**Product brief: FPV racing quadcopter**

**Who and why**
- Racing schools and leagues run fleets of small camera quadcopters and pay for every repair.
- Pupils crash daily. A broken arm must not take a craft out of the day's flying.
- We supply the craft complete. The operator adds propellers, strap and battery.

**Volume and price**
- 200 craft a year.
- Selling price about EUR 350; the spare for a broken arm, EUR 4 at most.

**Size and mass, without propellers and battery**
- Fits a case bay of 200 x 200 x 75 mm.
- 300 g at most.

**Flight**
- 14 N of thrust from each of four motors on 127 mm propellers.
- Six-cell battery, 22.2 V, 220 g, with XT60 plug and 20 mm strap.
- Camera looks up 40 to 50 degrees and stays there.

**Knocks and repair**
- No damage from 50 N sideways at an arm's outer end, 50 N slantwise from the side on the highest point, or 25 N on the video antenna's support.
- Upside down on flat ground, camera and video antenna stay clear.
- A broken arm is changed at the field in 10 minutes, with one key and a knife, without soldering.

**Must fit the fleet's spares**
- Motors: four M3 on a 16 mm circle, M5 shaft.
- Electronics: M3 on a 20 x 20 mm square.
- Camera: 14 mm wide, M2 side screws.
- Set-up by USB micro-B without a battery.

**Environment**
- Dry days, 0 to 35 °C, grass and dust.
- Waiting craft must not disturb the video of those in the air.

**Our shop**
- Small workshop with lathe, mill, router, laser, several kinds of printer and an electronics bench. Outside firms mould, cast, bend sheet, coat and make circuit boards.

## Design

**What the crashes and the thrust ask for**

With battery, strap and propellers the craft takes off at about 0.5 kg. Four motors give 56 N, eleven times its weight. The hardest load is not flight but a gate pole: 50 N sideways at the end of an arm. The operator pays for that arm, so its price and the time to change it weigh as much as its strength.

**How far apart the motors stand**

| Motor diagonal | Gap between propeller tips | Width over the arms |
|---|---|---|
| 180 mm | 0.3 mm | 164 mm |
| **200 mm** | **14 mm** | **178 mm** |
| 230 mm | 36 mm | 199 mm |

At 180 mm the tips nearly touch. At 230 mm the craft fills the case bay and the arms only get longer. I take 200 mm, in a true X, so that all four arms are alike and one spare fits anywhere.

**Where it breaks, and what is thrown away**

| Choice | Taken | Rejected |
|---|---|---|
| Arms | four loose arms between two plates | one X-shaped plate: a broken arm scraps it all, and the electronics must come off |
| Battery | under the bottom plate | on top: it competes with fin and antenna, and takes the upside-down landings |
| Frame sheet | phenolic laminate | carbon laminate: seven times as stiff, five times as strong, but too dear for a EUR 4 spare |
| Camera | fixed at 45 degrees | a pivot: it slips in a crash |

The spare's price decides the sheet. Phenolic weighs nearly the same as carbon, cuts on the same router, and neither shields the antennas nor shorts a battery pad. I count on 120 MPa and 8 GPa.

**The arm and its clamp**

The arm is 6 mm thick and 6.5 mm wide along its shank. Two M3 countersunk screws, 21 and 39 mm from the centre, pass through bottom plate and arm into press nuts in the middle plate.

- Full thrust: 14 N x 61 mm = 854 N mm at the outer screw. The section beside the hole has a modulus of about 26 mm³, so the stress is 33 MPa.
- The clamp takes that moment as a couple between the screws, 18 mm apart: the inner screw pulls with 47 N, and at the outer one the arm presses on the middle plate with 61 N.
- Sideways knock: 50 N x 69.5 mm = 3,475 N mm where the shank begins. Over 41 mm³ that is 85 MPa. An arm 4 mm thick would reach about 130 MPa and break.
- Sag at full thrust: 14 x 57³ / (3 x 8,000 x 113) = 1.0 mm.

The arm layer also leaves a tunnel 21.6 mm wide and 6 mm high between the arm roots, which takes the 20 mm strap.

**Packing the electronics into 20 mm**

Four M3 studs rise from the middle plate and carry the speed controller and, above it, the flight controller, both on silicone grommets. The receiver sits on top; its antenna plug ends 18.3 mm above the middle plate. Standoffs 20 mm long leave 1.7 mm under the top plate.

The video transmitter goes below the stack. Tape, board and plug are 3.8 mm high, and the speed controller's board is only 3.4 mm above the plate. A bay 1.5 mm deep makes room and leaves 1.1 mm.

**Landing on its back**

The antenna's ring reaches 44 mm and the motor shafts 38 mm, so without help the antenna would carry the craft. A fin on the camera mount reaches 63 mm. With the craft resting on fin and rear shafts, the ring clears the ground by about 6 mm. The camera's hood ends at 36 mm, below even the shafts.

**Pieces and processes at 200 a year**

| Piece | Material | Process | What it asks of the shape |
|---|---|---|---|
| Arms, three plates | phenolic laminate | routed from both sides | round inner corners, open outlines |
| Camera mount, antenna holder | PA12 | nylon powder printing | open hollows; 0.3 mm allowed for stray size |
| Standoffs | aluminium 6061-T6 | turned | one outside diameter |
| Guard inserts | PET film | laser-cut | flat |
| Flight controller | FR4, six layers | board house | 20 x 20 mm hole pattern |

Moulds for the two mounts would not pay at this volume. Powder needs no supports under the slanting hood and ring. Flexible TPU would take knocks better and grip by its stretch; in nylon, thin walls with ribs do the gripping.

**What each propeller asks of its motor**

| | Needed at 14 N | Available |
|---|---|---|
| Torque | 0.17 N m | 0.19 N m peak, 0.12 N m steady |
| Current | 35 A | 40 A motor peak, 45 A controller channel |
| Speed | 30,000 rpm | 43,500 rpm unloaded |

A 1,960 rpm/V motor gives 4.9 mN m per ampere, hence the 35 A. The propeller sits directly on the shaft. Two 4 x 9 x 4 mm ball bearings in each bought motor carry it.

**Wires, plug and radio**

- Three motor wires run down each arm's flank under tape. Two 12 AWG leads go from the speed controller to the XT60, which is tied to the front right arm.
- A 470 µF capacitor sits at the battery pads, held by the antenna holder.
- One board socket is upside down, so the harness between the boards makes a half turn to keep way 1 on way 1.
- USB feeds only the processor's side and the receiver, through a diode.
- A control wire keeps the video transmitter in pit mode until the motors are armed.

**Building it, and changing an arm**

1. Fit studs, press nuts and standoffs to the middle plate.
2. Add arms and bottom plate from below, then inserts and motors.
3. Tape in the transmitter. Push on the antenna holder with capacitor and antenna.
4. Fit and solder the speed controller; tape the wires and tie the plug.
5. Fit the flight controller with its receiver and plug it in.
6. Join camera, mount and top plate, lower them over the front standoffs and close with four screws.

To change an arm, take off the battery, cut the tape, undo four motor screws and two arm screws, and slide the arm out. All six take a 2 mm key. The motor stays wired, and the other six arm screws hold the rest together. New tape goes on afterwards. The front right arm also needs a new cable tie, and the rear right one carries the receiver's antenna under its tape.

**Check against the brief**

| Target | Verdict |
|---|---|
| 200 x 200 x 75 mm | met: 178 x 178 x 63 mm |
| 300 g | 259 g by estimate, which leaves 41 g for the fuse, battery tray, heat spreader and longer sleeves still to come; to be weighed with them all |
| 14 N a motor | met in bursts; steady torque is lower |
| Battery, strap, plug | fit met; fire safety in a crash missed |
| Camera angle | met: 45 degrees; the lens barrel meets its hood after a turn of less than 3 degrees, or about 4.5 if the bores are printed 0.3 mm wide |
| 50 N sideways on an arm | arm at 85 of 120 MPa; clamp to be tested |
| 50 N on the fin, 25 N on the antenna support | to be tested, the second with longer sleeves (see printed grips) |
| Upside down | met on flat ground |
| Arm change | one key and a knife, no soldering; time to be tested |
| Fleet spares, USB set-up | met: M3 on 16 mm, M5 shaft; M3 on 20 x 20 mm; 14 mm camera, M2; micro-B feeds the processor |
| Quiet on the ground | not shown: the power left in pit mode must be specified and tried beside a flying craft |
| Dry days, 0 to 35 °C, grass and dust | open boards and motors, not for rain; grit in the motors' 0.2 mm gap is to be tested; the transmitter needs a heat spreader, then a test at 35 °C |
| Price | neither craft nor EUR 4 spare costed: parts, sheet and routing time must be priced before release; phenolic sheet, one arm for four places and mould-free mounts serve it |

**Weak spots I accept, and four I don't: current, heat, grips and belly landings**

- **Soft arms.** With about 43 g at its end (motor, nut, screws, propeller and pad), an arm rings near 93 Hz, or 5,600 rpm. Every spool-up to the 8,900 rpm of a hover passes through that. The gyro's filtering must be tested. A craft for top-level racing should have carbon.
- **Upward knocks.** 50 N from below gives about 150 MPa at the outer screw hole, so the arm breaks.
- **Current.** Full throttle draws 140 A through a 60 A plug. The flight controller limits the mean over 10 s to 60 A. There is no fuse. A lead shorted in a crash could start a fire, and that need is missed: before release the plus lead must get one near the plug, tested to carry the bursts and open on a short. Its rating, its place in the short lead and its hold on the arm have to be worked out.
- **Transmitter heat.** It takes up to 2 W, and phenolic conducts heat poorly: the bay's 1.5 mm floor (128 mm², 0.25 W/m K) would need a drop of about 90 K to pass that. The hole under the bay lets air in, but an aluminium spreader must be added to carry the heat into the propellers' stream; then the temperature must be tested.
- **Printed grips.** A holder printed 0.3 mm large loses its ribs' grip on antenna and posts; barbs still keep the antenna. If the holder slips down, only the capacitor's thin jaws catch on the middle plate, so its sleeves must be lengthened by 6.4 mm: they then land there first, and the 0.3 mm left allows for stray size.
- **Belly landings.** The battery takes them. A crushed or pierced cell can burn, and that need is missed too: before release the battery must get a stiff tray that comes off with it, proved in drop tests. The size of the fleet's batteries, the tray's material and thickness, and its hold under the strap have to be worked out. The model still lacks this tray, the fuse, the heat spreader and the longer sleeves.

design.py (build123d, millimetres) builds the pieces and their assembly, and ends with product, the parts list, where each made piece names the folder of its shop programs. Its other words: bodies: what moves as one, the first standing still; joins: how the copies of a body hold; joints: a tree, each at 0 in the pose drawn; flexible: thin and springy; cables: drawn only; order: each copy with the way it comes from, and how far; show: about six seconds of the product at work; in_place: wound, tied or threaded where it sits; yearly: how many are made in a year; spec: the ratings, loads, sizes and flows of such a product; drives: what moves each axis; tools: tool points with their payload; balances: it walks, flies, swims or balances. Part 1 of 2:

FILE: design.py
"""X20 five-inch FPV racing quadcopter, as it stands before the pilot adds propellers, strap and battery.

The nose points to +y, and z = 0 is the underside of the bottom plate.
"""

import math

from build123d import *


# Layers
BOTTOM_T = 2
ARM_T = 6
MIDDLE_T = 3
STANDOFF_L = 20
TOP_T = 2
Z_ARM = BOTTOM_T
Z_MIDDLE = Z_ARM + ARM_T
Z_DECK = Z_MIDDLE + MIDDLE_T
Z_TOP = Z_DECK + STANDOFF_L
Z_ROOF = Z_TOP + TOP_T

# Hole patterns
MOTOR_REACH = 100  # half the diagonal
QUADRANTS = [(1, -1), (1, 1), (-1, -1), (-1, 1)]  # rotors 1 to 4: rear right, front right, rear left, front left
ARM_SCREWS = (21, 39)  # from the centre, along the arm
STACK_PITCH = 20  # standard 20 x 20 stack, M3
POST_X = 10.8
POST_FRONT = 35.2
POST_REAR = -28
CLOSE_HOLE = 3.1  # reamed in the arms: the screws fit closely, with 0.12 at least against the router's 0.05 in arm and middle plate each
CLEAR_HOLE = 3.2
LEAD_IN = 0.3
SUNK_HEAD = (6, 0.2)  # DIN 7991 M3, 90 degrees: diameter and rim
SINK_D = 6.6
HEAD_SUNK = (SINK_D - SUNK_HEAD[0]) / 2 - SUNK_HEAD[1]  # under the face on which arms and battery bear
ARM_CHAMFER = 0.5
PLATE_CHAMFER = 0.4

# Arm. Outlines run round circles (x, y, radius); a negative radius is a hollow.
SHANK_W = 6.5
GUARD_R = 18.5
MOTOR_PCD = 16  # standard motor foot: four M3 on a 16 mm circle
MOTOR_RELIEF = 6.5  # under the turning shaft end
ARM_ROOT = [(0, 17.4, 1.5), (3.7, 20.5, 1), (-35.8, 33, 40)]  # the point reaches over a stack screw's head
ARM_SHANK = [(SHANK_W / 2 + 40, 49, -40), (SHANK_W / 2 + 4, 83, -4)]
ARM_PAD = [(9.6, 92.2, 0.9), (29.2, MOTOR_REACH, -20), (8.6, 107.3, 1.7), (10.5, 110.5, -1.6)]
ARM_GUARD = [(10.1, 114.5, 0.9), (0, MOTOR_REACH, GUARD_R)]
INSERT_R = (12.6, 16.2)
INSERT_ANGLE = 59
INSERT_T = 0.25

# Plates
LOBE_R = 4
LOBE_AT = ARM_SCREWS[1] / math.sqrt(2)
EAR_R = 3.3  # round a standoff
FLANK = (22.2, 7, -6)  # hollow between a lobe and the side
BOTTOM_END = (14, 34, -10)
BOTTOM_WINDOWS = [(13, 7, 6, 90), (13, 7, 6, -90), (14, 7.5, 5.5, 0), (14, 7.5, 5.5, 180)]  # base, apex, half width, turn
MIDDLE_TAIL = [(0, -36, -10), (POST_X, POST_REAR, EAR_R), (18, -32, -4.7)]
MIDDLE_NOSE = [(20, 33.7, -5), (POST_X, POST_FRONT, EAR_R), (0, 77.3, -40)]
MIDDLE_WINDOWS = [(25.3, 33.3, 8.3, 0), (20.3, 12.4, 8, 0), (20.3, 12.4, 8, 180)]
WINDOW_R = 0.8
TIE_SLOTS = [(15, 25.5, 48), (14.3, -23.2, -48)]  # x, y, angle
TIE_SLOT = (5.6, 2)
SIDE_SLOT_X = 11.2
SIDE_SLOT = (10.5, 2.4)
BAY = (16.6, 14.6, 1.5)  # for the video transmitter, whose antenna plug stays 1.1 under the speed controller's board
BAY_HOLE = 11
CHANNEL_W = 5  # cable channel from the bay to the front and rear windows
CHANNEL_L = 32
TOP_OUTLINE = [(0, -23.2, -1.2), (POST_X, POST_REAR, 3), (80, -4.5, -70), (-46, 30, 60), (POST_X, POST_FRONT, 3.2), (0, 35, -7.4)]
VENT_Y = -5.7
VENT_R = 5.8
VENT_W = 1.5
VENT_ANGLE = 56
VENT_STARTS = [45 + 90 * k - VENT_ANGLE / 2 for k in range(4)]

# Standoff and fasteners
STANDOFF_D = 4.6
STANDOFF_THREAD = 8
STANDOFF_CHAMFER = 0.2
M3 = 3
M3_CORE = 2.5
M3_FLATS = 5.5
NUT_H = 2.4
PRESS_HOLE = 4.2  # press nut M3 for laminates
PRESS_SHANK = 2.5
PRESS_KNURL = (4.28, 16)  # diameter over the teeth, and their number
PRESS_HEAD = 1.5
ARM_SCREW_L = 12
STACK_SCREW_L = 20
POST_SCREW_L = 8
MOTOR_SCREW_L = 9  # enters the motor's foot by 3

# Camera mount with fin
PRINT_PLAY = 0.3  # what a printed size may stray: the plates clamp on the standoffs, never on the sleeves
SLEEVE_Z = (Z_DECK + PRINT_PLAY, Z_TOP - PRINT_PLAY)
CAMERA_TILT = 45
CAMERA_AT = (30.6, 23.3)  # y, z of the side screws
CAMERA_W = 14  # standard nano camera, M2 side screws
CAMERA_BODY = (-5, 2)  # along the lens axis, from the side screws
CAMERA_R = 1.5
CAMERA_PAD_R = 2.2  # the camera bears on two pads, which are pared to fit
CAMERA_SCREW_L = 4
LENS_D = 11
LENS_FRONT = 10
HOOD_R = 6.9
HOOD_BORE = 11.6
HOOD_FRONT = 11.2
HOOD_FLARE = 0.5
CHIN = (7.8, 1.8, 1.6)  # below the lens axis, radius, thickness
CHIN_BLEND = (5.1, 10, -3.5)  # hollow between hood and chin
CHEEK_X = 9.2
CHEEK_SEAT = 8.4  # the camera screw's head bears here
CHEEK = [(POST_FRONT, SLEEVE_Z[0]), (27, SLEEVE_Z[0]), (22, SLEEVE_Z[1]), (POST_FRONT, SLEEVE_Z[1])]
PROW = [(SLEEVE_Z[0], 36.8, 36.9, 37.2), (24, 37.8, 39.6, 42.6), (SLEEVE_Z[1], 37.8, 39.6, 42.6)]  # z, then y at the cheek, half way and at the keel
KEEL = [(36, SLEEVE_Z[0]), (38, SLEEVE_Z[0]), (45, 22.8), (45.2, 24.4), (42, 25)]
KEEL_W = 2.6
SLEEVE_R = 3.4
SLEEVE_BORE = STANDOFF_D + 0.4
SCALLOP = (24.2, 20.8, 10)  # y, z, radius of the window in each sleeve
FOOT_T = 2
FOOT_OUTLINE = [(3.7, 7.6, 1), (POST_X, POST_FRONT, 3.2), (0, 47, -11)]
GUSSET_LOW = [(4.2, 6.9), (11.5, 28.4), (3.5, 33.4)]  # x, y on the foot
GUSSET_HIGH = [(3.1, 10.8), (2.9, 24.3), (2.8, 25.3)]  # x, y where it runs into the fin
GUSSET_TOP = (38.7, 10)  # z at y = 0, and the angle at which it rises
FIN_NOSE = (34, 35.4)
FIN_TOOTH = (23.7, 49.7)  # tip of the first tooth
FIN_PITCH = (-5.3, 4.6)
FIN_NOTCH = (-1.1, -3.3)
FIN_TEETH = 4
FIN_BACK = [(6.4, 61.5), (6.6, 52), (10.7, 41)]
FIN_BEVEL = (0.7, 1.3, 1.6)  # on both sides of the rear edge, at each of those points
FIN_T = (7.6, 3.3)  # at the root and at the tip
FIN_SEAM = (0.53, 0.3, 41)  # slope, radius and lower end of the line that runs down from each notch

# Antenna holder, antenna and capacitor. TPU grips by its stretch; in nylon, ribs on thin springy walls do it
# A grip is the bore, how far its ribs stand into what they hold, their width, the length of their lead-in, and their length.
HOLDER_LOW = 17.7
RING_AT = (-38.3, 38)  # y, z of the ring's face
RING_LEAN = 45
RING_D = 17.6
RING_L = 6
RING_SEAT = 5  # from its face down to the struts' ends, on which the antenna sits
ANTENNA_D = 14.4
ANTENNA_L = 4.6
ANTENNA_BEVEL = 0.6
RING_BITE = 0.05
RING_BARB = 0.3  # at the mouth of each rib: it snaps over the cap's bevel and keeps the antenna on its seat
RING_GRIP = (15.2, RING_BITE, 2.4, RING_SEAT - ANTENNA_L + ANTENNA_BEVEL - RING_BITE - RING_BARB, 3.2)  # the antenna pushes the closed ring oval on two ribs
SLEEVE_GRIP = (SLEEVE_BORE, 0.1, 1, 3, 12)  # a jaw gives way by 0.24 and presses each standoff on two ribs, with 12 N
SLEEVE_RIBS = (0, 135, 225)  # from the front; the first is the jaw's
SLIT = (0.6, 35)  # width and angle of the slit that frees that jaw, towards the stack
STRUT_LOW = (10.2, -28, 25.6, 5, 7.4)  # x, y, z, width, depth
STRUT_HIGH = (6.6, 22, 3.2, 8.4)  # radius and angle on the ring's underside, width, depth
CAP_D = 10  # standard radial can, 10 to 10.5 over its sleeve
CAP_L = 16
CAP_REAR = -37.7
CAP_Z = 17.5
CAP_PITCH = 5
CAP_GROOVE = (2, 0.6)  # the can's crimp: from the lead end, and its depth
TUBE_Y = (-31.6, -24)
TUBE_D = 13
TUBE_GRIP = (10.7, 0.35, 1.4, 2.5, 6.6)  # two jaws press the can on a rib above it, with 5 N each
TUBE_JAWS = (6, 44, 0.6, 2.6)  # opening below, angle of their ribs from below, gap to the web, and height of their roots over the axis
WEB_T = 4.6
WEB_TOP = 23.5

# Motor 2207, from its mounting face
FOOT_H = 3
FOOT_R = 2.5
MOTOR_TUBE_D = 10.6
BEARING = (4, 9, 4)  # 684
BEARING_Z = (2.3, 9.4)
STATOR_D = 22
STATOR_H = 7
STATOR_Z = 5.2
TEETH = 12
TOOTH_W = 1.5
COIL_R = (6.7, 10.1)
COIL_TURNS = 5
MAGNETS = 14
AIR_GAP = 0.2
BELL_D = 26.8
BELL_WALL = 0.7
BELL_Z = (4.4, 13.3)
SPOKES = 5
SPOKE_W = 2.4
SPOKE_ANGLE = 40
SEAT_Z = 16.7
SHAFT_D = 5  # standard M5 x 0.8 propeller shaft
SHAFT_Z = (1.3, 30)
SHAFT_THREAD_Z = 20.5
PROP_HUB = 7  # room for a five-inch propeller's hub
PROP_NUT_H = 5.6
LEAD_OUT = (8.6, 1.2)  # radius and height at which the three wires leave

# Stack
BOARD_T = 1.6
BOARD_HOLE = 4
GROMMET_D = 6
ESC_GROMMET = (1, 1)  # lower and upper flange
FC_GROMMET = (2.6, 1.4)
Z_ESC = Z_DECK + NUT_H + ESC_GROMMET[0]
Z_SPACER = Z_ESC + BOARD_T + ESC_GROMMET[1]
Z_FC = Z_SPACER + NUT_H + FC_GROMMET[0]
Z_STACK_NUT = Z_FC + BOARD_T + FC_GROMMET[1]
ESC_W = 31
ESC_Y = (-20, 16)
PAD_H = 0.3
PHASE_PAD_X = 14.3
PHASE_PAD_Y = (8.2, 5.6, 3)
BATTERY_PAD = (4.4, -17.8)
LEG_HOLE = (1, -16.8)  # diameter and y of the plated hole in each, for a leg of the capacitor
ESC_CHIP = (3, 2)  # size, and distance from the middle
ESC_DIODES = [(12.5, 14.6), (-12.5, 14.6), (-12.5, -14.7)]
FET_X = (6.9, 10.7)
FET_PITCH = 3.7
FC_W = 30
FC_R = 5
PROCESSOR = (7, 0.9)
USB_X = 12.7  # standard USB micro-B
SOCKET = (2, 4.3, 2.9)  # standard JST SH, side entry: width beyond its ways, depth, height
SOCKET_PITCH = 1
PLUG_OUT = 1.7
HARNESS_WAYS, VTX_WAYS, CAMERA_WAYS = 8, 4, 3
ESC_SOCKET_Y = 13.2
FC_SOCKET_AT = (0.6, 6.1)  # with its plug, 1 behind the speed controller's socket: the gyro's board has 1.2 of free travel
VTX_SOCKET_X = 12.2  # under the right edge
CAMERA_SOCKET_Y = -0.5  # on the camera's back
WIRE_PAD_PITCH = 1.6
CAMERA_PADS_Y = 13.2
RECEIVER_PADS_Y = -13.2
RADIO_T = 0.8
VTX = (16, 14)
VTX_TAPE = 0.5
VTX_COAX = (-2.6, -5.5)
Z_VTX = Z_DECK - BAY[2] + VTX_TAPE
RECEIVER = (18, 11)
RECEIVER_TAPE = 1.5
RECEIVER_COAX = (5.3, -2.8)
Z_RECEIVER = Z_FC + BOARD_T + PROCESSOR[1] + RECEIVER_TAPE
COAX_SOCKET = (2, 1.25)  # standard U.FL: diameter and height
COAX_PLUG = (2.5, 2.5, 1.85, 3)  # its plug: diameter, greatest mated height, and height and length of the crimp

# Wiring
PHASE_D = 1.6  # 20 AWG
LEAD_D = 4.4  # 12 AWG
SIGNAL_D = 0.6  # 30 AWG
LEG_D = 0.8  # the capacitor's legs in their sleeves
CAMERA_LOOP = (8.8, 27.9, 2.5)  # y, z, radius
HARNESS_LOOP = (1.9, 2.1, 0.65, 0.6)  # least radius, reach of the first loop, step to the next, and dip for each mm of radius beyond the least
TAPE_AT = 56
TAPE_W = 8
TAPE_T = 0.2
TAPED_X = SHANK_W / 2 + PHASE_D + 0.2 + TAPE_T  # the tape's face over the wires, from the arm's middle
DIPOLE = (1.3, 60)
DIPOLE_STEM = (4, 2.6, 50, 65)  # width, height, and its ends along that arm
XT60 = (8.2, 15.6, 16)  # standard XT60 plug
XT60_PITCH = 7.2
XT60_KEY = 2.6
XT60_CUP = 3
XT60_GRIP = (5.5, 3, 0.4)  # recess in each broad face: its middle, width and depth
XT60_AT = 50  # along the front right arm, to whose flank it is tied
TIE = (2.5, 1)  # standard cable tie
TIE_HEAD = (5, 4.7, 3.6)

UP = (Align.CENTER, Align.CENTER, Align.MIN)
DOWN = (Align.CENTER, Align.CENTER, Align.MAX)
SIDE = Plane.YZ  # sketches in (y, z)
CAMERA_PLANE = Plane((0, *CAMERA_AT), x_dir=(1, 0, 0), z_dir=(0, math.cos(math.radians(CAMERA_TILT)), math.sin(math.radians(CAMERA_TILT))))
RING_PLANE = Plane((0, *RING_AT), x_dir=(-1, 0, 0), z_dir=(0, -math.sin(math.radians(RING_LEAN)), math.cos(math.radians(RING_LEAN))))
ARM_ANGLES = [math.degrees(math.atan2(-sx, sy)) for sx, sy in QUADRANTS]


def diagonal(reach):
    """The four points at this distance from the centre, one on each arm."""
    return [(sx * reach / math.sqrt(2), sy * reach / math.sqrt(2)) for sx, sy in QUADRANTS]


MOTORS = diagonal(MOTOR_REACH)
CLAMP_HOLES = [p for reach in ARM_SCREWS for p in diagonal(reach)]
STACK_HOLES = [(sx * STACK_PITCH / 2, sy * STACK_PITCH / 2) for sx, sy in QUADRANTS]
FRONT_POSTS = [(POST_X, POST_FRONT), (-POST_X, POST_FRONT)]
REAR_POSTS = [(POST_X, POST_REAR), (-POST_X, POST_REAR)]
POSTS = FRONT_POSTS + REAR_POSTS
FOOT_HOLES = diagonal(MOTOR_PCD / 2)


def row(count, pitch):
    """Evenly spaced places about 0."""
    return [(k - (count - 1) / 2) * pitch for k in range(count)]


def both_sides(half):
    """An outline's right half, from rear to front, followed by its mirror image."""
    return half + [(-x, *rest) for x, *rest in half[::-1] if x]


def band(circles):
    """The sketch inside a band pulled anticlockwise round circles (x, y, radius): arcs joined by tangents."""
    leaves = []
    for (x0, y0, r0), (x1, y1, r1) in zip(circles, circles[1:] + circles[:1]):
        leaves.append(math.atan2(y1 - y0, x1 - x0) - math.acos((r0 - r1) / math.hypot(x1 - x0, y1 - y0)))
    rim = lambda c, angle: (c[0] + c[2] * math.cos(angle), c[1] + c[2] * math.sin(angle))
    with BuildSketch() as sketch:
        with BuildLine():
            for k, circle in enumerate(circles):
                way = math.copysign(1, circle[2])
                sweep = way * ((way * (leaves[k] - leaves[k - 1])) % math.tau)
                ThreePointArc(*(rim(circle, leaves[k - 1] + sweep * t) for t in (0, 0.5, 1)))
                Line(rim(circle, leaves[k]), rim(circles[(k + 1) % len(circles)], leaves[k]))
        make_face()
    return sketch.sketch


def triangles(windows):
    """Lightening windows with the round corners that a cutter leaves."""
    with BuildSketch() as sketch:
        for base, apex, half, turn in windows:
            way = 1 if apex > base else -1
            with Locations(Rot(0, 0, turn)):
                Polygon((-way * half, base), (way * half, base), (0, apex), align=None)
        fillet(sketch.vertices(), WINDOW_R)
    return sketch.sketch


def flat_edges(part):
    """The outline's edges on a plate's upper and lower face."""
    faces = part.faces().filter_by(Plane.XY).sort_by(Axis.Z)
    return faces[0].outer_wire().edges() + faces[-1].outer_wire().edges()



def arm_outline():
    return band(both_sides(ARM_ROOT + ARM_SHANK + ARM_PAD + ARM_GUARD))


def lobes():
    """The right side of both clamping plates: rear lobe, flank, front lobe."""
    x, y, r = FLANK
    return [(LOBE_AT, -LOBE_AT, LOBE_R), (x, -y, r), (x, y, r), (LOBE_AT, LOBE_AT, LOBE_R)]


def bottom_outline():
    x, y, r = BOTTOM_END
    return band(both_sides([(x, -y, r), *lobes(), (x, y, r)]))


def middle_outline():
    return band(both_sides(MIDDLE_TAIL + lobes() + MIDDLE_NOSE))


def top_outline():
    return band(both_sides(TOP_OUTLINE))


def middle_slots():
    with BuildSketch() as slots:
        for side in (1, -1):
            for x, y, angle in TIE_SLOTS:
                with Locations((side * x, y)):
                    SlotOverall(*TIE_SLOT, rotation=side * angle)
            with Locations((side * SIDE_SLOT_X, 0)):
                SlotOverall(*SIDE_SLOT, rotation=90)
    return slots.sketch


def recesses():
    """The transmitter's bay, and the cable channel across it."""
    with BuildSketch() as bay:
        RectangleRounded(BAY[0], BAY[1], WINDOW_R)
    with BuildSketch() as channel:
        RectangleRounded(CHANNEL_W, CHANNEL_L, WINDOW_R)
    return bay.sketch, channel.sketch


def make_arm():
    with BuildPart() as arm:
        extrude(arm_outline(), amount=ARM_T, dir=(0, 0, 1))
        chamfer(flat_edges(arm), ARM_CHAMFER)
        with Locations(*[Location((0, reach), (180, 0, 0)) for reach in ARM_SCREWS]):
            CounterSinkHole(CLOSE_HOLE / 2, CLOSE_HOLE / 2 + LEAD_IN, counter_sink_angle=90)
        with Locations((0, MOTOR_REACH, ARM_T)):
            Hole(MOTOR_RELIEF / 2)
            with Locations(*FOOT_HOLES):
                Hole(CLEAR_HOLE / 2)
    return arm.part


def make_guard_insert():
    inner, outer = INSERT_R
    with BuildPart() as insert:
        with BuildSketch(Plane.XZ):
            with Locations((inner, 0)):
                Rectangle(outer - inner, INSERT_T, align=Align.MIN)
        revolve(axis=Axis.Z, revolution_arc=INSERT_ANGLE)
        fillet(insert.edges().filter_by(Axis.Z), 0.5)
    return insert.part


def make_bottom_plate():
    with BuildPart() as plate:
        extrude(bottom_outline(), amount=BOTTOM_T, dir=(0, 0, 1))
        chamfer(flat_edges(plate), PLATE_CHAMFER)
        extrude(triangles(BOTTOM_WINDOWS), amount=BOTTOM_T, dir=(0, 0, 1), mode=Mode.SUBTRACT)
        with Locations(*[Location(p, (180, 0, 0)) for p in CLAMP_HOLES]):
            CounterSinkHole(CLEAR_HOLE / 2, SINK_D / 2, counter_sink_angle=90)
    return plate.part


def make_middle_plate():
    with BuildPart() as plate:
        extrude(middle_outline(), amount=MIDDLE_T, dir=(0, 0, 1))
        chamfer(flat_edges(plate), PLATE_CHAMFER)
        extrude(triangles(MIDDLE_WINDOWS), amount=MIDDLE_T, dir=(0, 0, 1), mode=Mode.SUBTRACT)
        extrude(middle_slots(), amount=MIDDLE_T, dir=(0, 0, 1), mode=Mode.SUBTRACT)
        for recess in recesses():
            extrude(Pos(0, 0, MIDDLE_T) * recess, amount=BAY[2], dir=(0, 0, -1), mode=Mode.SUBTRACT)
        Hole(BAY_HOLE / 2)
        with Locations(*[(x, y, MIDDLE_T) for x, y in CLAMP_HOLES]):
            CounterSinkHole(PRESS_HOLE / 2, PRESS_HOLE / 2 + LEAD_IN, counter_sink_angle=90)
        with Locations(*POSTS):
            Hole(CLEAR_HOLE / 2)
        with Locations(*[Location(p, (180, 0, 0)) for p in STACK_HOLES]):
            CounterSinkHole(CLEAR_HOLE / 2, SINK_D / 2, counter_sink_angle=90)
    return plate.part


def make_top_plate():
    with BuildPart() as plate:
        extrude(top_outline(), amount=TOP_T, dir=(0, 0, 1))
        chamfer(flat_edges(plate), PLATE_CHAMFER)
        with BuildSketch():
            for start in VENT_STARTS:  # round-ended
                with BuildLine(mode=Mode.PRIVATE):
                    arc = CenterArc((0, VENT_Y), VENT_R, start, VENT_ANGLE)
                SlotArc(arc, VENT_W)
        extrude(amount=TOP_T, dir=(0, 0, 1), mode=Mode.SUBTRACT)
        with Locations(*POSTS):
            Hole(CLEAR_HOLE / 2)
    return plate.part


def make_standoff():
    with BuildPart() as post:
        Cylinder(STANDOFF_D / 2, STANDOFF_L, align=UP)
        chamfer(post.edges().filter_by(GeomType.CIRCLE), STANDOFF_CHAMFER)
        Hole(M3_CORE / 2)
        with Locations((0, 0, STANDOFF_L), Rot(180, 0, 0)):
            CounterSinkHole(M3 / 2, M3 / 2 + STANDOFF_CHAMFER, STANDOFF_THREAD, 90)
    return post.part



def fin_teeth():
    """Tip and notch of each tooth, from the front."""
    tips = [(FIN_TOOTH[0] + k * FIN_PITCH[0], FIN_TOOTH[1] + k * FIN_PITCH[1]) for k in range(FIN_TEETH)]
    return tips, [(y + FIN_NOTCH[0], z + FIN_NOTCH[1]) for y, z in tips[:-1]]


def fin_blade():
    tips, notches = fin_teeth()
    top = tips[-1][1]
    half = lambda z: (FIN_T[0] + (FIN_T[1] - FIN_T[0]) * (z - Z_ROOF) / (top - Z_ROOF)) / 2
    edge = [p for pair in zip(tips, notches) for p in pair] + tips[-1:]
    with BuildPart() as blade:
        with BuildSketch(SIDE) as side:
            Polygon((FIN_NOSE[0], Z_ROOF), FIN_NOSE, *edge, *FIN_BACK, (FIN_BACK[-1][0], Z_ROOF), align=None)
            fillet([side.vertices().sort_by_distance((*tip, 0))[0] for tip in tips], 0.4)
        extrude(amount=FIN_T[0], both=True)
        with BuildSketch(Plane.XZ):
            Polygon(*both_sides([(half(Z_ROOF), Z_ROOF), (half(top), top)]), align=None)
        extrude(amount=POST_FRONT, both=True, mode=Mode.INTERSECT)
        for hand in (1, -1):
            for (y, z), bevel in zip([(FIN_BACK[0][0] + 0.6, top), *FIN_BACK], (FIN_BEVEL[0] + 0.3, *FIN_BEVEL)):
                with BuildSketch(Plane.XY.offset(z)):
                    Polygon(*[(hand * (half(z) + dx), y + dy) for dx, dy in ((-bevel - 1, -1), (1, -1), (1, bevel + 1))][::hand], align=None)
            loft(ruled=True, mode=Mode.SUBTRACT)
        slope, radius, low = FIN_SEAM
        for y, z in notches:
            for hand in (1, -1):
                start, end = Vector(hand * (half(z) + 0.1), y, z), Vector(hand * (half(low) + 0.1), y + slope * (z - low), low)
                with Locations(Plane(start - (end - start).normalized() * 0.5, z_dir=end - start)):
                    Cylinder(radius, (end - start).length, align=UP, mode=Mode.SUBTRACT)
    return blade.part


def fin_gusset():
    low = [(x, y, Z_ROOF + FOOT_T) for x, y in both_sides(GUSSET_LOW)]
    high = [(x, y, GUSSET_TOP[0] + y * math.tan(math.radians(GUSSET_TOP[1]))) for x, y in both_sides(GUSSET_HIGH)]
    with BuildPart() as gusset:
        loft([Face(Wire.make_polygon(low)), Face(Wire.make_polygon(high))], ruled=True)
    return gusset.part


def make_camera_mount():
    drop, chin_r, chin_t = CHIN
    pocket = CAMERA_W / 2 + PRINT_PLAY
    with BuildPart() as mount:
        # Prow and keel, cut back to the hood's face
        for z, cheek, between, keel in PROW:
            with BuildSketch(Plane.XY.offset(z)):
                Polygon(*both_sides([(CHEEK_X - 0.2, POST_FRONT - 0.7), (CHEEK_X - 0.2, cheek), (4, between), (KEEL_W / 2 - 0.2, keel)]), align=None)
        loft(ruled=True)
        with BuildSketch(SIDE):
            Polygon(*KEEL, align=None)
        extrude(amount=KEEL_W / 2, both=True)
        split(bisect_by=CAMERA_PLANE.offset(HOOD_FRONT - 0.3), keep=Keep.BOTTOM)
        # Cheeks and sleeves
        with BuildSketch(SIDE):
            Polygon(*CHEEK[::-1], align=None)
        extrude(amount=CHEEK_X, both=True)
        with Locations(*[(x, y, SLEEVE_Z[0]) for x, y in FRONT_POSTS]):
            Cylinder(SLEEVE_R, SLEEVE_Z[1] - SLEEVE_Z[0], align=UP)
        # Hood and chin
        with Locations(CAMERA_PLANE.offset(CAMERA_BODY[1])):
            Cylinder(HOOD_R, HOOD_FRONT - CAMERA_BODY[1] - chin_t / 2, align=UP)
        extrude(CAMERA_PLANE.offset(HOOD_FRONT - chin_t) * band(both_sides([(0, 0, HOOD_R + 0.2), CHIN_BLEND, (0, drop, chin_r)])), amount=chin_t, dir=CAMERA_PLANE.z_dir)
        # Fin: the top plate slides in between its foot and the sleeves
        extrude(Pos(0, 0, Z_ROOF) * band(both_sides(FOOT_OUTLINE)), amount=FOOT_T, dir=(0, 0, 1))
        add(fin_gusset())
        add(fin_blade())
        # Room for the camera, which goes in from behind
        with BuildSketch(CAMERA_PLANE.offset(CAMERA_BODY[1] + PRINT_PLAY)):
            RectangleRounded(2 * pocket, 2 * pocket, CAMERA_R)
        extrude(amount=-STANDOFF_L, mode=Mode.SUBTRACT)
        with BuildSketch(SIDE):
            Polygon((0, Z_DECK), (POST_FRONT - 0.7, Z_DECK), (POST_FRONT - 0.7, CAMERA_AT[1] - 5), (CHEEK[1][0], Z_TOP), (0, Z_TOP), align=None)
        extrude(amount=pocket, both=True, mode=Mode.SUBTRACT)
        with Locations(CAMERA_PLANE):
            Cylinder(HOOD_BORE / 2, 2 * HOOD_FRONT, align=UP, mode=Mode.SUBTRACT)
        with Locations(CAMERA_PLANE.offset(HOOD_FRONT - 2 * HOOD_FLARE)):
            Cone(HOOD_BORE / 2, HOOD_BORE / 2 + HOOD_FLARE, 2 * HOOD_FLARE, align=UP, mode=Mode.SUBTRACT)
        with Locations(CAMERA_PLANE.offset(HOOD_FRONT)):
            Cylinder(HOOD_BORE / 2 + HOOD_FLARE, HOOD_FRONT, align=UP, mode=Mode.SUBTRACT)
        for hand in (1, -1):
            outward = Plane((0, *CAMERA_AT), z_dir=(hand, 0, 0))
            with Locations(outward.offset(CAMERA_W / 2)):
                Cone(CAMERA_PAD_R, CAMERA_PAD_R + 0.8, PRINT_PLAY + 0.1, align=UP)
            with Locations(outward):
                Cylinder(1.15, 2 * CHEEK_X, align=UP, mode=Mode.SUBTRACT)
            with Locations(outward.offset(CHEEK_SEAT)):
                Cylinder(2.2, CHEEK_X, align=UP, mode=Mode.SUBTRACT)
            with Locations(Plane((hand * CHEEK_X, *SCALLOP[:2]), z_dir=(hand, 0, 0))):
                Cylinder(SCALLOP[2], CHEEK_X, align=UP, mode=Mode.SUBTRACT)
        with Locations(*[(x, y, SLEEVE_Z[0]) for x, y in FRONT_POSTS]):
            Cylinder(SLEEVE_BORE / 2, STANDOFF_L, align=UP, mode=Mode.SUBTRACT)
            Cone(SLEEVE_BORE / 2 + 0.3, SLEEVE_BORE / 2, 0.3, align=UP, mode=Mode.SUBTRACT)
        with Locations(*[(x, y, Z_ROOF) for x, y in FRONT_POSTS]):
            Cylinder(M3 / 2 + PRINT_PLAY, FOOT_T, align=UP, mode=Mode.SUBTRACT)
    return mount.part


def holder_strut(hand):
    x, y, z, width, depth = STRUT_LOW
    radius, angle, high_width, high_depth = STRUT_HIGH
    with BuildPart() as strut:
        with BuildSketch(Plane((hand * x, y, z), x_dir=RING_PLANE.x_dir, z_dir=RING_PLANE.z_dir)):
            RectangleRounded(width, depth, 1.4)
        with BuildSketch(RING_PLANE.offset(-RING_SEAT)):
            with Locations(Rot(0, 0, -hand * angle) * Pos(-hand * radius, 0)):
                RectangleRounded(high_width, high_depth, 1.4)
        loft()
        extrude(Pos(0, 0, SLEEVE_Z[1]) * band(both_sides([(0, -22, -1.2), (POST_X, POST_REAR, SLEEVE_R + 0.1), (POST_X, 0, SLEEVE_R)])), amount=3 * TOP_T, dir=(0, 0, 1), mode=Mode.SUBTRACT)  # room for the top plate's fork
    return strut.part


def grip_rib(mouth, angle, grip, held, presses=True, barb=0):
    """A rib with a lead-in, at this angle in the bore that runs along the z of mouth. It stands into the diameter held, or only touches it.

    A barb carries the lead-in so much further, and falls back to the rib at 45 degrees.
    """
    bore, bite, width, lead, length = grip
    tip, root = held / 2 - bite * presses, bore / 2 + 0.2
    nose = [(tip, lead + barb), (tip - barb, lead)] if barb else [(tip, lead)]
    with BuildPart() as rib:
        with BuildSketch(Plane(mouth.location * Rot(0, 0, angle) * Rot(90, 0, 0))):
            Polygon((root, 0), (root, length), (tip, length), *nose, (held / 2 + 0.15, 0), align=None)
        extrude(amount=width / 2, both=True)
    return rib.part


def make_antenna_holder():
    tube, tube_l = Plane((0, TUBE_Y[0], CAP_Z), x_dir=(0, 0, 1), z_dir=(0, 1, 0)), TUBE_Y[1] - TUBE_Y[0]
    ring_mouth = Plane(RING_PLANE.origin, x_dir=RING_PLANE.x_dir, z_dir=-RING_PLANE.z_dir)
    opening, jaw_angle, gap, jaw_root = TUBE_JAWS
    with BuildPart() as holder:
        # Sleeves up to the top plate, and the web between them
        with Locations(*[(x, y, HOLDER_LOW) for x, y in REAR_POSTS]):
            Cylinder(SLEEVE_R, Z_TOP - HOLDER_LOW, align=UP)
        with Locations((0, POST_REAR, HOLDER_LOW)):
            Box(2 * POST_X, WEB_T, WEB_TOP - HOLDER_LOW, align=UP)
        # Capacitor's tube: free of the web at its sides and open below, so that its halves are jaws
        with BuildSketch(tube):
            Circle(TUBE_D / 2 + gap)
            with Locations((jaw_root, 0)):
                Rectangle(TUBE_D, 2 * TUBE_D, align=(Align.MIN, Align.CENTER), mode=Mode.SUBTRACT)
        extrude(amount=tube_l, mode=Mode.SUBTRACT)
        with Locations(tube):
            Cylinder(TUBE_D / 2, tube_l, align=UP)
            Cylinder(TUBE_GRIP[0] / 2, tube_l, align=UP, mode=Mode.SUBTRACT)
            Cone(TUBE_GRIP[0] / 2 + LEAD_IN, TUBE_GRIP[0] / 2, LEAD_IN, align=UP, mode=Mode.SUBTRACT)
            Box(TUBE_D, opening, tube_l, align=(Align.MAX, Align.CENTER, Align.MIN), mode=Mode.SUBTRACT)
        add(grip_rib(tube.offset(0.5), 0, TUBE_GRIP, CAP_D, presses=False))
        for hand in (1, -1):
            add(grip_rib(tube.offset(0.5), 180 + hand * jaw_angle, TUBE_GRIP, CAP_D))
        # Closed ring on two struts, whose ends are the antenna's seat
        with BuildPart() as ring:
            with Locations(RING_PLANE):
                Cylinder(RING_D / 2, RING_L, align=DOWN)
            fillet(ring.edges().filter_by(GeomType.CIRCLE), 0.4)
            with Locations(RING_PLANE):
                Hole(RING_GRIP[0] / 2)
        for hand in (1, -1):
            add(holder_strut(hand))
            add(grip_rib(ring_mouth, hand * 90, RING_GRIP, ANTENNA_D, barb=RING_BARB))
        # Bores for the standoffs
        for hand in (1, -1):
            mouth, forward = Plane((hand * POST_X, POST_REAR, HOLDER_LOW)), 90
            with Locations(mouth):
                Cylinder(SLEEVE_BORE / 2, STANDOFF_L, align=UP, mode=Mode.SUBTRACT)
                Cone(SLEEVE_BORE / 2 + LEAD_IN, SLEEVE_BORE / 2, LEAD_IN, align=UP, mode=Mode.SUBTRACT)
                Box(2 * SLEEVE_R, SLIT[0], STANDOFF_L, rotation=(0, 0, forward + hand * SLIT[1]), align=(Align.MIN, Align.CENTER, Align.MIN), mode=Mode.SUBTRACT)
            for angle in SLEEVE_RIBS:
                add(grip_rib(mouth.offset(0.5), forward + angle, SLEEVE_GRIP, STANDOFF_D))
    return holder.part


def make_flight_controller():
    with BuildPart() as board:
        with BuildSketch():
            RectangleRounded(FC_W, FC_W, FC_R)
            with Locations(*STACK_HOLES):
                Circle(BOARD_HOLE / 2, mode=Mode.SUBTRACT)
        extrude(amount=BOARD_T)
    return board.part


# Bought: fasteners

def turned(profile):
    """A solid of revolution about z from its half section (r, z)."""
    with BuildPart() as part:
        with BuildSketch(Plane.XZ):
            Polygon(*profile, align=None)
        revolve(axis=Axis.Z)
    return part.part


def hexagon(flats):
    with BuildSketch() as sketch:
        RegularPolygon(flats / 2, 6, major_radius=False)
    return sketch.sketch


def make_countersunk_screw(length):
    head, rim = SUNK_HEAD
    with BuildPart() as screw:
        add(turned([(0, 0), (0, -length), (M3 / 2 - 0.3, -length), (M3 / 2, 0.3 - length), (M3 / 2, (M3 - head) / 2 - rim), (head / 2, -rim), (head / 2, 0)]))
        extrude(hexagon(2), amount=-1.2, mode=Mode.SUBTRACT)
    return screw.part


def make_button_screw(length):
    head_r, head_h = 2.85, 1.65
    with BuildPart() as screw:
        with BuildSketch(Plane.XZ):
            with BuildLine():
                Polyline((1.2, head_h), (0, head_h), (0, -length), (M3 / 2 - 0.35, -length), (M3 / 2, 0.35 - length), (M3 / 2, 0), (head_r, 0), (head_r, 0.3))
                RadiusArc((head_r, 0.3), (1.2, head_h), -3.2)
            make_face()
        revolve(axis=Axis.Z)
        extrude(Pos(0, 0, head_h) * hexagon(2), amount=-1.1, mode=Mode.SUBTRACT)
    return screw.part


def make_camera_screw():
    with BuildPart() as screw:
        add(turned([(0, 1.6), (0, -CAMERA_SCREW_L), (0.75, -CAMERA_SCREW_L), (1, 0.25 - CAMERA_SCREW_L), (1, 0), (2, 0), (2, 0.7), (1.7, 1.3), (1.2, 1.6)]))
        with Locations((0, 0, 1.6)):
            for turn in (0, 90):
                Box(2, 0.45, 1, rotation=(0, 0, turn), align=DOWN, mode=Mode.SUBTRACT)
    return screw.part


def hex_body(flats, low, high):
    """A nut's hexagon with its corners turned off."""
    with BuildPart() as nut:
        extrude(Pos(0, 0, low) * hexagon(flats), amount=high - low)
        r = flats / 2 - 0.05
        add(turned([(0, low), (r, low), (r + 0.6, low + 0.35), (r + 0.6, high - 0.35), (r, high), (0, high)]), mode=Mode.INTERSECT)
    return nut.part


def make_stack_nut():
    with BuildPart() as nut:
        add(hex_body(M3_FLATS, 0, NUT_H))
        Hole(M3 / 2)
    return nut.part


def make_press_nut():
    with BuildPart() as nut:
        add(hex_body(M3_FLATS, 0, PRESS_HEAD))
        Cylinder(PRESS_KNURL[0] / 2, PRESS_SHANK, align=DOWN)
        chamfer(nut.edges().group_by(Axis.Z)[0], 0.3)
        with PolarLocations(PRESS_KNURL[0] / 2, PRESS_KNURL[1]):
            Box(0.25, 0.25, PRESS_SHANK, rotation=(0, 0, 45), align=DOWN, mode=Mode.SUBTRACT)
        Hole(M3 / 2)
    return nut.part


def make_propeller_nut():
    with BuildPart() as nut:
        add(turned([(0, 0), (5.25, 0), (5.25, 0.6), (3.9, 1.4), (3.8, PROP_NUT_H - 0.7), (3.6, PROP_NUT_H - 0.2), (3.1, PROP_NUT_H), (0, PROP_NUT_H)]))
        add(hex_body(8, 0.6, 4))
        Hole(SHAFT_D / 2)
    return nut.part


def make_grommet(flanges):
    low, high = flanges
    r, neck, top = GROMMET_D / 2, BOARD_HOLE / 2, BOARD_T + high
    return turned([(M3 / 2, -low), (r - 0.3, -low), (r, 0.3 - low), (r, 0), (neck, 0), (neck, BOARD_T), (r, BOARD_T), (r, top - 0.3), (r - 0.3, top), (M3 / 2, top)])


# Bought: the motor

def make_motor_base():
    top = BEARING_Z[1] + BEARING[2]
    feet = []
    for k in range(4):
        foot, gap = math.radians(45 + 90 * k), math.radians(90 + 90 * k)
        feet += [(MOTOR_PCD / 2 * math.cos(foot), MOTOR_PCD / 2 * math.sin(foot), FOOT_R), (12.5 * math.cos(gap), 12.5 * math.sin(gap), -6)]
    with BuildPart() as base:
        extrude(band(feet), amount=FOOT_H, dir=(0, 0, 1))
        Cylinder(MOTOR_TUBE_D / 2 + 0.7, STATOR_Z, align=UP)
        Cylinder(MOTOR_TUBE_D / 2, top, align=UP)
        Hole(BEARING[1] / 2 - 0.6)
        Cylinder(BEARING[1] / 2, BEARING_Z[0] + BEARING[2], align=UP, mode=Mode.SUBTRACT)
        with Locations((0, 0, top)):
            Hole(BEARING[1] / 2, BEARING[2])
        with Locations(*FOOT_HOLES):
            Hole(M3 / 2)
    return base.part


def make_motor_stator():
    with BuildPart() as stator:
        with BuildSketch(Plane.XY.offset(STATOR_Z)):
            Circle(STATOR_D / 2)
            Circle(COIL_R[1] + 0.1, mode=Mode.SUBTRACT)
            with PolarLocations(STATOR_D / 2, TEETH, 180 / TEETH):
                Rectangle(3, 1.2, mode=Mode.SUBTRACT)
            with PolarLocations(sum(COIL_R) / 2, TEETH):
                Rectangle(COIL_R[1] - COIL_R[0] + 1, TOOTH_W)
            Circle(COIL_R[0] - 0.1)
            Circle(MOTOR_TUBE_D / 2, mode=Mode.SUBTRACT)
        extrude(amount=STATOR_H)
    return stator.part


def motor_coil():
    step, middle = (COIL_R[1] - COIL_R[0]) / COIL_TURNS, STATOR_Z + STATOR_H / 2
    with BuildPart() as coil:
        for k in range(COIL_TURNS):
            r = COIL_R[0] + k * step
            for start, length, less in ((0, 0.7 * step, 0), (0.7 * step, 0.3 * step, 0.5)):
                with BuildSketch(Plane((r + start, 0, middle), x_dir=(0, 0, 1), z_dir=(1, 0, 0))):
                    SlotOverall(STATOR_H + 2.9 - less, r / 2 - less)
                extrude(amount=length)
        with Locations((COIL_R[1], 0, middle)):
            Box(STATOR_D / 2, TOOTH_W, STATOR_H, mode=Mode.SUBTRACT)
    return coil.part


def make_motor_windings():
    radius, height = LEAD_OUT
    with BuildPart() as windings:
        add(turned([(7, FOOT_H + 0.5), (8.2, FOOT_H + 0.5), (8.2, STATOR_Z - 0.6), (7, STATOR_Z - 0.6)]))  # the coils' links
        with PolarLocations(0, TEETH):
            add(motor_coil())
        with Locations((0, 0.6 - radius, height - PHASE_D / 2)):  # the phases' ends
            Box(3 * PHASE_D, 1.2, FOOT_H + 0.5, align=UP)
    return windings.part


def make_ring(bore, outside, height):
    with BuildPart() as ring:
        Cylinder(outside / 2, height, align=UP)
        Hole(bore / 2)
    return ring.part


def make_motor_magnets():
    outer = BELL_D / 2 - BELL_WALL
    with BuildPart() as magnets:
        with BuildSketch(Plane.XY.offset(STATOR_Z)):
            Circle(outer)
            Circle(STATOR_D / 2 + AIR_GAP, mode=Mode.SUBTRACT)
            with PolarLocations(outer - 1.3, MAGNETS):
                Rectangle(2, 0.8, mode=Mode.SUBTRACT)
        extrude(amount=STATOR_H)
    return magnets.part


def bell_window():
    with BuildSketch() as window:
        Circle(BELL_D / 2 - 1.5)
        Circle(5.3, mode=Mode.SUBTRACT)
        with PolarLocations(BELL_D / 4, SPOKES):
            Rectangle(BELL_D / 2, SPOKE_W, mode=Mode.SUBTRACT)
        fillet(window.vertices().filter_by(lambda v: math.hypot(v.X, v.Y) > 8), 2)
        fillet(window.vertices().filter_by(lambda v: math.hypot(v.X, v.Y) < 5.4), 1.2)
    return window.sketch


def make_motor_bell():
    r, low, seat, hub = BELL_D / 2, BELL_Z[1], SEAT_Z, BEARING_Z[1] + BEARING[2]
    with BuildPart() as bell:
        add(turned([(2, hub), (2.8, hub), (2.8, hub + 0.4), (4.6, hub + 1.2), (11.7, low + 0.9), (11.7, STATOR_Z + STATOR_H), (r - BELL_WALL, STATOR_Z + STATOR_H), (r - BELL_WALL, low), (r, low),
                    (r, low + 0.9), (r - 0.9, low + 2.1), (4.6, seat - 0.6), (4.4, seat), (2, seat)]))
        extrude(bell_window(), amount=seat, dir=(0, 0, 1), mode=Mode.SUBTRACT)
        with PolarLocations(r + 7.8, SPOKES):  # the rim dips at each spoke
            with Locations((0, 0, low + 0.7)):
                Cylinder(8.8, 3, align=UP, mode=Mode.SUBTRACT)
        with PolarLocations(9.2, SPOKES):  # a flute along each spoke
            with Locations(Location((0, 0, seat - 0.95), (0, 96, 0))):
                Cylinder(0.55, 8, mode=Mode.SUBTRACT)
        with Locations((0, 0, seat)):  # pits that bite the propeller's hub
            with PolarLocations(3.5, 4):
                Hole(0.4, 0.5)
    return bell.part


def make_motor_shaft():
    low, high = SHAFT_Z
    r = SHAFT_D / 2
    return turned([(1.25, low), (BEARING[0] / 2, low), (BEARING[0] / 2, SEAT_Z), (r, SEAT_Z), (r, high - 0.3), (r - 0.3, high), (1.5, high), (1.5, SEAT_Z + 1), (1, SEAT_Z), (1, low + 5), (1.25, low + 5)])


def make_motor_o_ring():
    with BuildPart() as ring:
        with BuildSketch(Plane.XZ):
            with Locations((BEARING[0] / 2 + 0.45, 0.35)):
                SlotOverall(0.9, 0.7)
        revolve(axis=Axis.Z)
    return ring.part


def make_motor_end_screw():
    low = SHAFT_Z[0]
    with BuildPart() as screw:
        add(turned([(0, low - 1), (2.6, low - 1), (3, low - 0.6), (3, low), (1.25, low), (1.25, low + 4), (0, low + 4)]))
        extrude(Pos(0, 0, low - 1) * hexagon(1.5), amount=0.9, mode=Mode.SUBTRACT)
    return screw.part


# Bought: electronics

def make_block(length, width, height):
    with BuildPart() as block:
        Box(length, width, height, align=UP)
    return block.part


def make_esc_board():
    with BuildPart() as board:
        with BuildSketch():
            with Locations((0, sum(ESC_Y) / 2)):
                RectangleRounded(ESC_W, ESC_Y[1] - ESC_Y[0], 0.8)
            with Locations(*STACK_HOLES):
                Circle(BOARD_HOLE / 2, mode=Mode.SUBTRACT)
            with Locations(*[(x, LEG_HOLE[1]) for x in row(2, CAP_PITCH)]):
                Circle(LEG_HOLE[0] / 2, mode=Mode.SUBTRACT)
        extrude(amount=BOARD_T)
    return board.part


def make_battery_pad():
    """The right one; turned over, it is the left one."""
    with BuildPart() as pad:
        Box(6, 4.4, PAD_H)
        with Locations((CAP_PITCH / 2 - BATTERY_PAD[0], LEG_HOLE[1] - BATTERY_PAD[1])):
            Hole(LEG_HOLE[0] / 2)
    return pad.part


def socket_size(ways):
    return (ways * SOCKET_PITCH + SOCKET[0], *SOCKET[1:])


def plug_nose(ways, tight):
    """The part of a JST SH plug that enters its socket; the ribs key it and grip."""
    width, depth, height = socket_size(ways)
    with BuildPart() as nose:
        with Locations((0, 0.6, height / 2)):
            Box(width - 1.6, depth - 1.2, height - 1.1)
            with Locations((0, 0, -0.5)):
                Box(width - 0.9 + tight, depth - 1.2, 0.6)
    return nose.part


def make_socket(ways):
    with BuildPart() as socket:
        Box(*socket_size(ways), align=UP)
        add(plug_nose(ways, 0), mode=Mode.SUBTRACT)
    return socket.part


def make_plug(ways):
    width, depth, height = socket_size(ways)
    with BuildPart() as plug:
        add(plug_nose(ways, 0.04))
        with Locations((0, (depth + PLUG_OUT) / 2, height / 2)):
            Box(width - 0.2, PLUG_OUT, height - 0.5)
    return plug.part


def make_usb_socket():
    with BuildPart() as socket:
        with BuildSketch(SIDE.offset(-2.2)) as shell:
            Polygon(*both_sides([(2.9, 0), (3.75, 0.9), (3.75, 2.45)]), align=None)
            fillet(shell.vertices(), 0.4)
        extrude(amount=5)
        with BuildSketch(SIDE.offset(-0.8)):
            Polygon(*both_sides([(2.7, 0.3), (3.45, 1.05), (3.45, 2.15)]), align=None)
            with Locations((0, 1.55)):
                Rectangle(5, 0.6, mode=Mode.SUBTRACT)
        extrude(amount=4, mode=Mode.SUBTRACT)
    return socket.part


def make_radio_board(size, chips):
    """A small radio board with its chips (x, y, length, width, height)."""
    with BuildPart() as board:
        with BuildSketch():
            RectangleRounded(*size, 1)
        extrude(amount=RADIO_T)
        for x, y, *chip in chips:
            with Locations((x, y, RADIO_T)):
                Box(*chip, align=UP)
    return board.part


def make_coax_socket():
    d, height = COAX_SOCKET
    with BuildPart() as socket:
        Box(2.6, 2.6, 0.35, align=UP)
        Cylinder(d / 2, height, align=UP)
    return socket.part


def make_coax_plug():
    """As mated, from the board's face; the cable leaves along -y."""
    d, height, axis, crimp = COAX_PLUG
    with BuildPart() as plug:
        with Locations((0, 0, height)):
            Cylinder(d / 2, height - 0.45, align=DOWN)
        with Locations(Location((0, 0, axis), (90, 0, 0))):
            Cylinder(0.6, crimp, align=UP)
        Cylinder(COAX_SOCKET[0] / 2 - 0.01, COAX_SOCKET[1], align=UP, mode=Mode.SUBTRACT)
    return plug.part


def make_transmitter_pad():
    """A frame of thermal tape, which leads the board's heat into the middle plate; the hole under the bay lets air at it."""
    with BuildPart() as pad:
        with BuildSketch():
            RectangleRounded(*VTX, 1)
            Circle(BAY_HOLE / 2, mode=Mode.SUBTRACT)
        extrude(amount=VTX_TAPE)
    return pad.part


def make_camera():
    rear, front = CAMERA_BODY
    with BuildPart() as camera:
        with BuildSketch(Plane.XY.offset(rear)):
            RectangleRounded(CAMERA_W, CAMERA_W, CAMERA_R)
        extrude(amount=front - rear)
        for hand in (1, -1):
            with Locations(Plane((hand * CAMERA_W / 2, 0, 0), z_dir=(hand, 0, 0))):
                Hole(1, 3.4)
    return camera.part


def make_camera_barrel():
    front, r = CAMERA_BODY[1], LENS_D / 2
    return turned([(0, front), (4.3, front), (4.3, front + 3), (r, front + 3.6), (r, LENS_FRONT - 0.3), (r - 0.3, LENS_FRONT), (4.8, LENS_FRONT), (4.8, LENS_FRONT - 1), (0, LENS_FRONT - 1)])


def make_camera_lens():
    with BuildPart() as lens:
        with BuildSketch(Plane.XZ):
            with BuildLine():
                Polyline((0, LENS_FRONT + 0.4), (0, LENS_FRONT - 1), (4.8, LENS_FRONT - 1), (4.8, LENS_FRONT - 0.3))
                TangentArc((0, LENS_FRONT + 0.4), (4.8, LENS_FRONT - 0.3), tangent=(1, 0))
            make_face()
        revolve(axis=Axis.Z)
    return lens.part

def make_video_antenna():
    r = ANTENNA_D / 2
    return turned([(0, -1.4), (1.2, -1.4), (1.6, 0), (r - 0.7, 0), (r, 0.7), (r, ANTENNA_L - ANTENNA_BEVEL), (r - ANTENNA_BEVEL, ANTENNA_L), (0, ANTENNA_L)])


def make_capacitor():
    r, (at, deep) = CAP_D / 2, CAP_GROOVE
    crimp = [(r, at - 0.2 - deep), (r - deep, at - 0.2), (r - deep, at + 0.2), (r, at + 0.2 + deep)]
    return turned([(0, 0), (r - 0.4, 0), (r, 0.4), *crimp, (r, CAP_L - 0.5), (r - 0.4, CAP_L), (r - 0.5, CAP_L), (r - 0.5, CAP_L - 0.4), (0, CAP_L - 0.4)])


def make_capacitor_end():
    return turned([(0, CAP_L - 0.4), (CAP_D / 2 - 0.5, CAP_L - 0.4), (CAP_D / 2 - 0.5, CAP_L), (0, CAP_L)])


def make_dipole():
    """T antenna: the stem lies along y on z = 0, and the two halves leave its far end."""
    (d, span), (width, height, start, end) = DIPOLE, DIPOLE_STEM
    with BuildPart() as dipole:
        Box(width, end - start, height, align=(Align.CENTER, Align.MIN, Align.MIN))
        fillet(dipole.edges().filter_by(Axis.Y), PHASE_D / 2)
        with Locations(Location((0, end - start - d, height / 2), (0, 90, 0))):
            Cylinder(d / 2, span)
            Cylinder(d / 2 + 0.3, SHANK_W)
    return dipole.part


def taped(stem):
    """What the tape goes round, as circles in an arm's section: the wires on the +x flank, the arm's corners, and the antenna's stem on top if it is there."""
    r, flank = PHASE_D / 2, SHANK_W / 2
    wires = TAPED_X - TAPE_T - r
    on_top = [(hand * (DIPOLE_STEM[0] / 2 - r), ARM_T + DIPOLE_STEM[1] - r, r) for hand in (1, -1)]
    return [(wires, r, r), (wires, ARM_T - r, r), *on_top * stem, (r - flank, ARM_T - r, r), (r - flank, r, r)]


def loop(held, width, thickness):
    """A strap drawn tight round circles in the x-z plane."""
    section = Plane.XZ.offset(-width / 2)
    with BuildPart() as strap:
        extrude(section * band([(x, z, radius + thickness) for x, z, radius in held]), amount=width, dir=section.z_dir)
        extrude(section * band(held), amount=width, dir=section.z_dir, mode=Mode.SUBTRACT)
    return strap.part


def make_tape(stem):
    return loop(taped(stem), TAPE_W, TAPE_T)


def make_cable_tie():
    """Round the taped arm and the battery plug, in the plug's recesses."""
    (thick, wide, _), deep, r = XT60, XT60_GRIP[2], 0.3
    half, end = thick / 2 - deep - r, TAPED_X + wide - r
    corners = [(TAPED_X, half), (end - XT60_KEY + deep + 0.2, half), (end, thick / 2 - XT60_KEY - 0.1)]
    round_plug = [(x, ARM_T / 2 - z, r) for x, z in corners] + [(x, ARM_T / 2 + z, r) for x, z in corners[::-1]]
    with BuildPart() as tie:
        add(loop(round_plug + [(x, z, radius + TAPE_T) for x, z, radius in taped(False)[2:]], *TIE))
        with Locations((TAPED_X + wide + 0.1, 0, ARM_T / 2)):
            Box(TIE_HEAD[2], TIE_HEAD[1], TIE_HEAD[0], align=(Align.MIN, Align.CENTER, Align.CENTER))
    return tie.part


def make_battery_plug():
    """XT60 with male pins; its mouth looks along +z, and the bevelled end, which is minus, keys it."""
    (thick, wide, long), (grip_at, grip_w, grip_deep) = XT60, XT60_GRIP
    keyed = lambda less: both_sides([(thick / 2 - less, less - wide / 2), (thick / 2 - less, wide / 2 - XT60_KEY - less / 2), (thick / 2 - XT60_KEY - less / 2, wide / 2 - less)])
    with BuildPart() as plug:
        with BuildSketch():
            Polygon(*keyed(0), align=None)
        extrude(amount=long)
        with BuildSketch(Plane.XY.offset(long)):
            Polygon(*keyed(0.8), align=None)
            with GridLocations(0, XT60_PITCH, 1, 2):
                Circle(1.75, mode=Mode.SUBTRACT)
        extrude(amount=-8, mode=Mode.SUBTRACT)
        with Locations(*[(x, 0, grip_at) for x in row(2, thick)]):
            Box(2 * grip_deep, wide, grip_w, mode=Mode.SUBTRACT)
        with GridLocations(0, XT60_PITCH, 1, 2):  # solder cups in their sleeves
            Cylinder(LEAD_D / 2 + 0.3, XT60_CUP, align=DOWN)
    return plug.part


# Places

ON_ARMS = [Location((0, 0, Z_ARM), (0, 0, angle)) for angle in ARM_ANGLES]
STATORS = [Location((x, y, Z_MIDDLE), (0, 0, angle)) for (x, y), angle in zip(MOTORS, ARM_ANGLES)]
ROTORS = [Location((x, y, Z_MIDDLE), (0, 0, SPOKE_ANGLE)) for x, y in MOTORS]
TAPES = [arm * Location((0, TAPE_AT, 0), (0, 0, 0 if sx * sy > 0 else 180)) for arm, (sx, sy) in zip(ON_ARMS, QUADRANTS)]
ESC_TOP = Z_ESC + BOARD_T
FC_TOP = Z_FC + BOARD_T
ESC_SOCKET = Location((0, ESC_SOCKET_Y, ESC_TOP))
FC_SOCKET = Location((*FC_SOCKET_AT, Z_FC), (0, 180, 0))
VTX_SOCKET = Location((VTX_SOCKET_X, 0, Z_FC), (0, 180, 90))
CAMERA_SOCKET = CAMERA_PLANE.location * Location((0, CAMERA_SOCKET_Y, CAMERA_BODY[0]), (180, 0, 0))
COAX_SOCKETS = [Location((*VTX_COAX, Z_VTX + RADIO_T)), Location((*RECEIVER_COAX, Z_RECEIVER + RADIO_T))]
CAP_PLACE = Location((0, CAP_REAR + CAP_L, CAP_Z), (90, 0, 0))
DIPOLE_PLACE = ON_ARMS[0] * Location((0, DIPOLE_STEM[2], ARM_T))
XT60_PLANE = Plane(ON_ARMS[1] * Plane((TAPED_X + XT60[1] / 2, XT60_AT, ARM_T / 2), x_dir=(0, 0, 1), z_dir=(0, 1, 0)).location)
FETS = [(side * x, y) for side in (1, -1) for x in FET_X for y in row(3, FET_PITCH)]
VTX_CHIPS = [(0.5, 1.5, 5, 5, 1), (0.5, -4.3, 3, 3, 0.9), (-5.4, 2.5, 2.5, 3.2, 1), (4.8, -4.8, 2, 2.5, 1.2)]
RECEIVER_CHIPS = [(-3, 0, 4, 4, 1), (2, 2, 3, 3, 0.8), (-7.3, 1.5, 1.6, 3.2, 0.9), (6, 3, 2, 2.5, 0.9)]

if __name__ == "__main__":
    arm, insert, standoff, tape = make_arm(), make_guard_insert(), make_standoff(), make_tape(False)
    arm_screw, stack_screw = make_countersunk_screw(ARM_SCREW_L), make_countersunk_screw(STACK_SCREW_L)
    post_screw, motor_screw, camera_screw = make_button_screw(POST_SCREW_L), make_button_screw(MOTOR_SCREW_L), make_camera_screw()
    press_nut, stack_nut, propeller_nut = make_press_nut(), make_stack_nut(), make_propeller_nut()
    base, stator, windings, bell, magnets, shaft = make_motor_base(), make_motor_stator(), make_motor_windings(), make_motor_bell(), make_motor_magnets(), make_motor_shaft()
    flux_ring = make_ring(BELL_D - 2 * BELL_WALL, BELL_D, BELL_Z[1] - BELL_Z[0])
    outer_ring, inner_ring = make_ring(5.7, BEARING[1], BEARING[2]), make_ring(BEARING[0], 5.6, BEARING[2])
    washer, o_ring, end_screw = make_ring(BEARING[0], 5.6, 0.3), make_motor_o_ring(), make_motor_end_screw()
    esc_grommet, fc_grommet = make_grommet(ESC_GROMMET), make_grommet(FC_GROMMET)
    fet, chip, ceramic = make_block(3.3, 3.3, 0.9), make_block(ESC_CHIP[0], ESC_CHIP[0], 0.9), make_block(3.2, 1.6, 1.4)
    phase_pad, battery_pad, diode = make_block(2.4, 2, PAD_H), make_battery_pad(), make_block(5, 1.8, 1.1)
    socket, plug, coax_socket, coax_plug = make_socket(HARNESS_WAYS), make_plug(HARNESS_WAYS), make_coax_socket(), make_coax_plug()
    flip = Rot(180, 0, 0)
    assembly = Compound(children=[
        Location((0, 0, Z_MIDDLE)) * make_middle_plate(),  # Middle plate-1
        Location((0, 0, 0)) * make_bottom_plate(),  # Bottom plate-1
        Location((0, 0, Z_TOP)) * make_top_plate(),  # Top plate-1
        *[place * arm for place in ON_ARMS],  # Arm
        *[place * Rot(0, 0, 90 - INSERT_ANGLE / 2) * insert for place in STATORS],  # Guard insert
        *[Location((x, y, Z_DECK)) * standoff for x, y in POSTS],  # Standoff
        Location((0, 0, 0)) * make_camera_mount(),  # Camera mount-1
        Location((0, 0, 0)) * make_antenna_holder(),  # Antenna holder-1
        *[Location((x, y, Z_DECK), (0, 0, math.copysign(15, x * y))) * press_nut for x, y in CLAMP_HOLES],  # Press nut
        *[Location((x, y, HEAD_SUNK)) * flip * arm_screw for x, y in CLAMP_HOLES],  # Arm screw
        *[Location((x, y, Z_MIDDLE + HEAD_SUNK)) * flip * stack_screw for x, y in STACK_HOLES],  # Stack screw
        *[Location((x, y, z)) * stack_nut for z in (Z_DECK, Z_SPACER, Z_STACK_NUT) for x, y in STACK_HOLES],  # Stack nut
        *[Location((x, y, Z_MIDDLE)) * flip * post_screw for x, y in POSTS],  # Standoff screw
        *[Location((x, y, Z_ROOF + FOOT_T)) * post_screw for x, y in FRONT_POSTS],  # Standoff screw
        *[Location((x, y, Z_ROOF)) * post_screw for x, y in REAR_POSTS],  # Standoff screw
        *[place * base for place in STATORS],  # Motor base
        *[place * stator for place in STATORS],  # Motor stator
        *[place * windings for place in STATORS],  # Motor windings
        *[place * Pos(0, 0, z) * outer_ring for z in BEARING_Z for place in STATORS],  # Motor bearing outer ring
        *[place * Pos(0, 0, z) * inner_ring for z in BEARING_Z for place in ROTORS],  # Motor bearing inner ring
        *[place * bell for place in ROTORS],  # Motor bell
        *[place * Pos(0, 0, BELL_Z[0]) * flux_ring for place in ROTORS],  # Motor flux ring
        *[place * magnets for place in ROTORS],  # Motor magnets
        *[place * shaft for place in ROTORS],  # Motor shaft
        *[place * Pos(0, 0, BEARING_Z[0] - 0.3) * washer for place in ROTORS],  # Motor washer
        *[place * Pos(0, 0, SHAFT_Z[0]) * o_ring for place in ROTORS],  # Motor O-ring
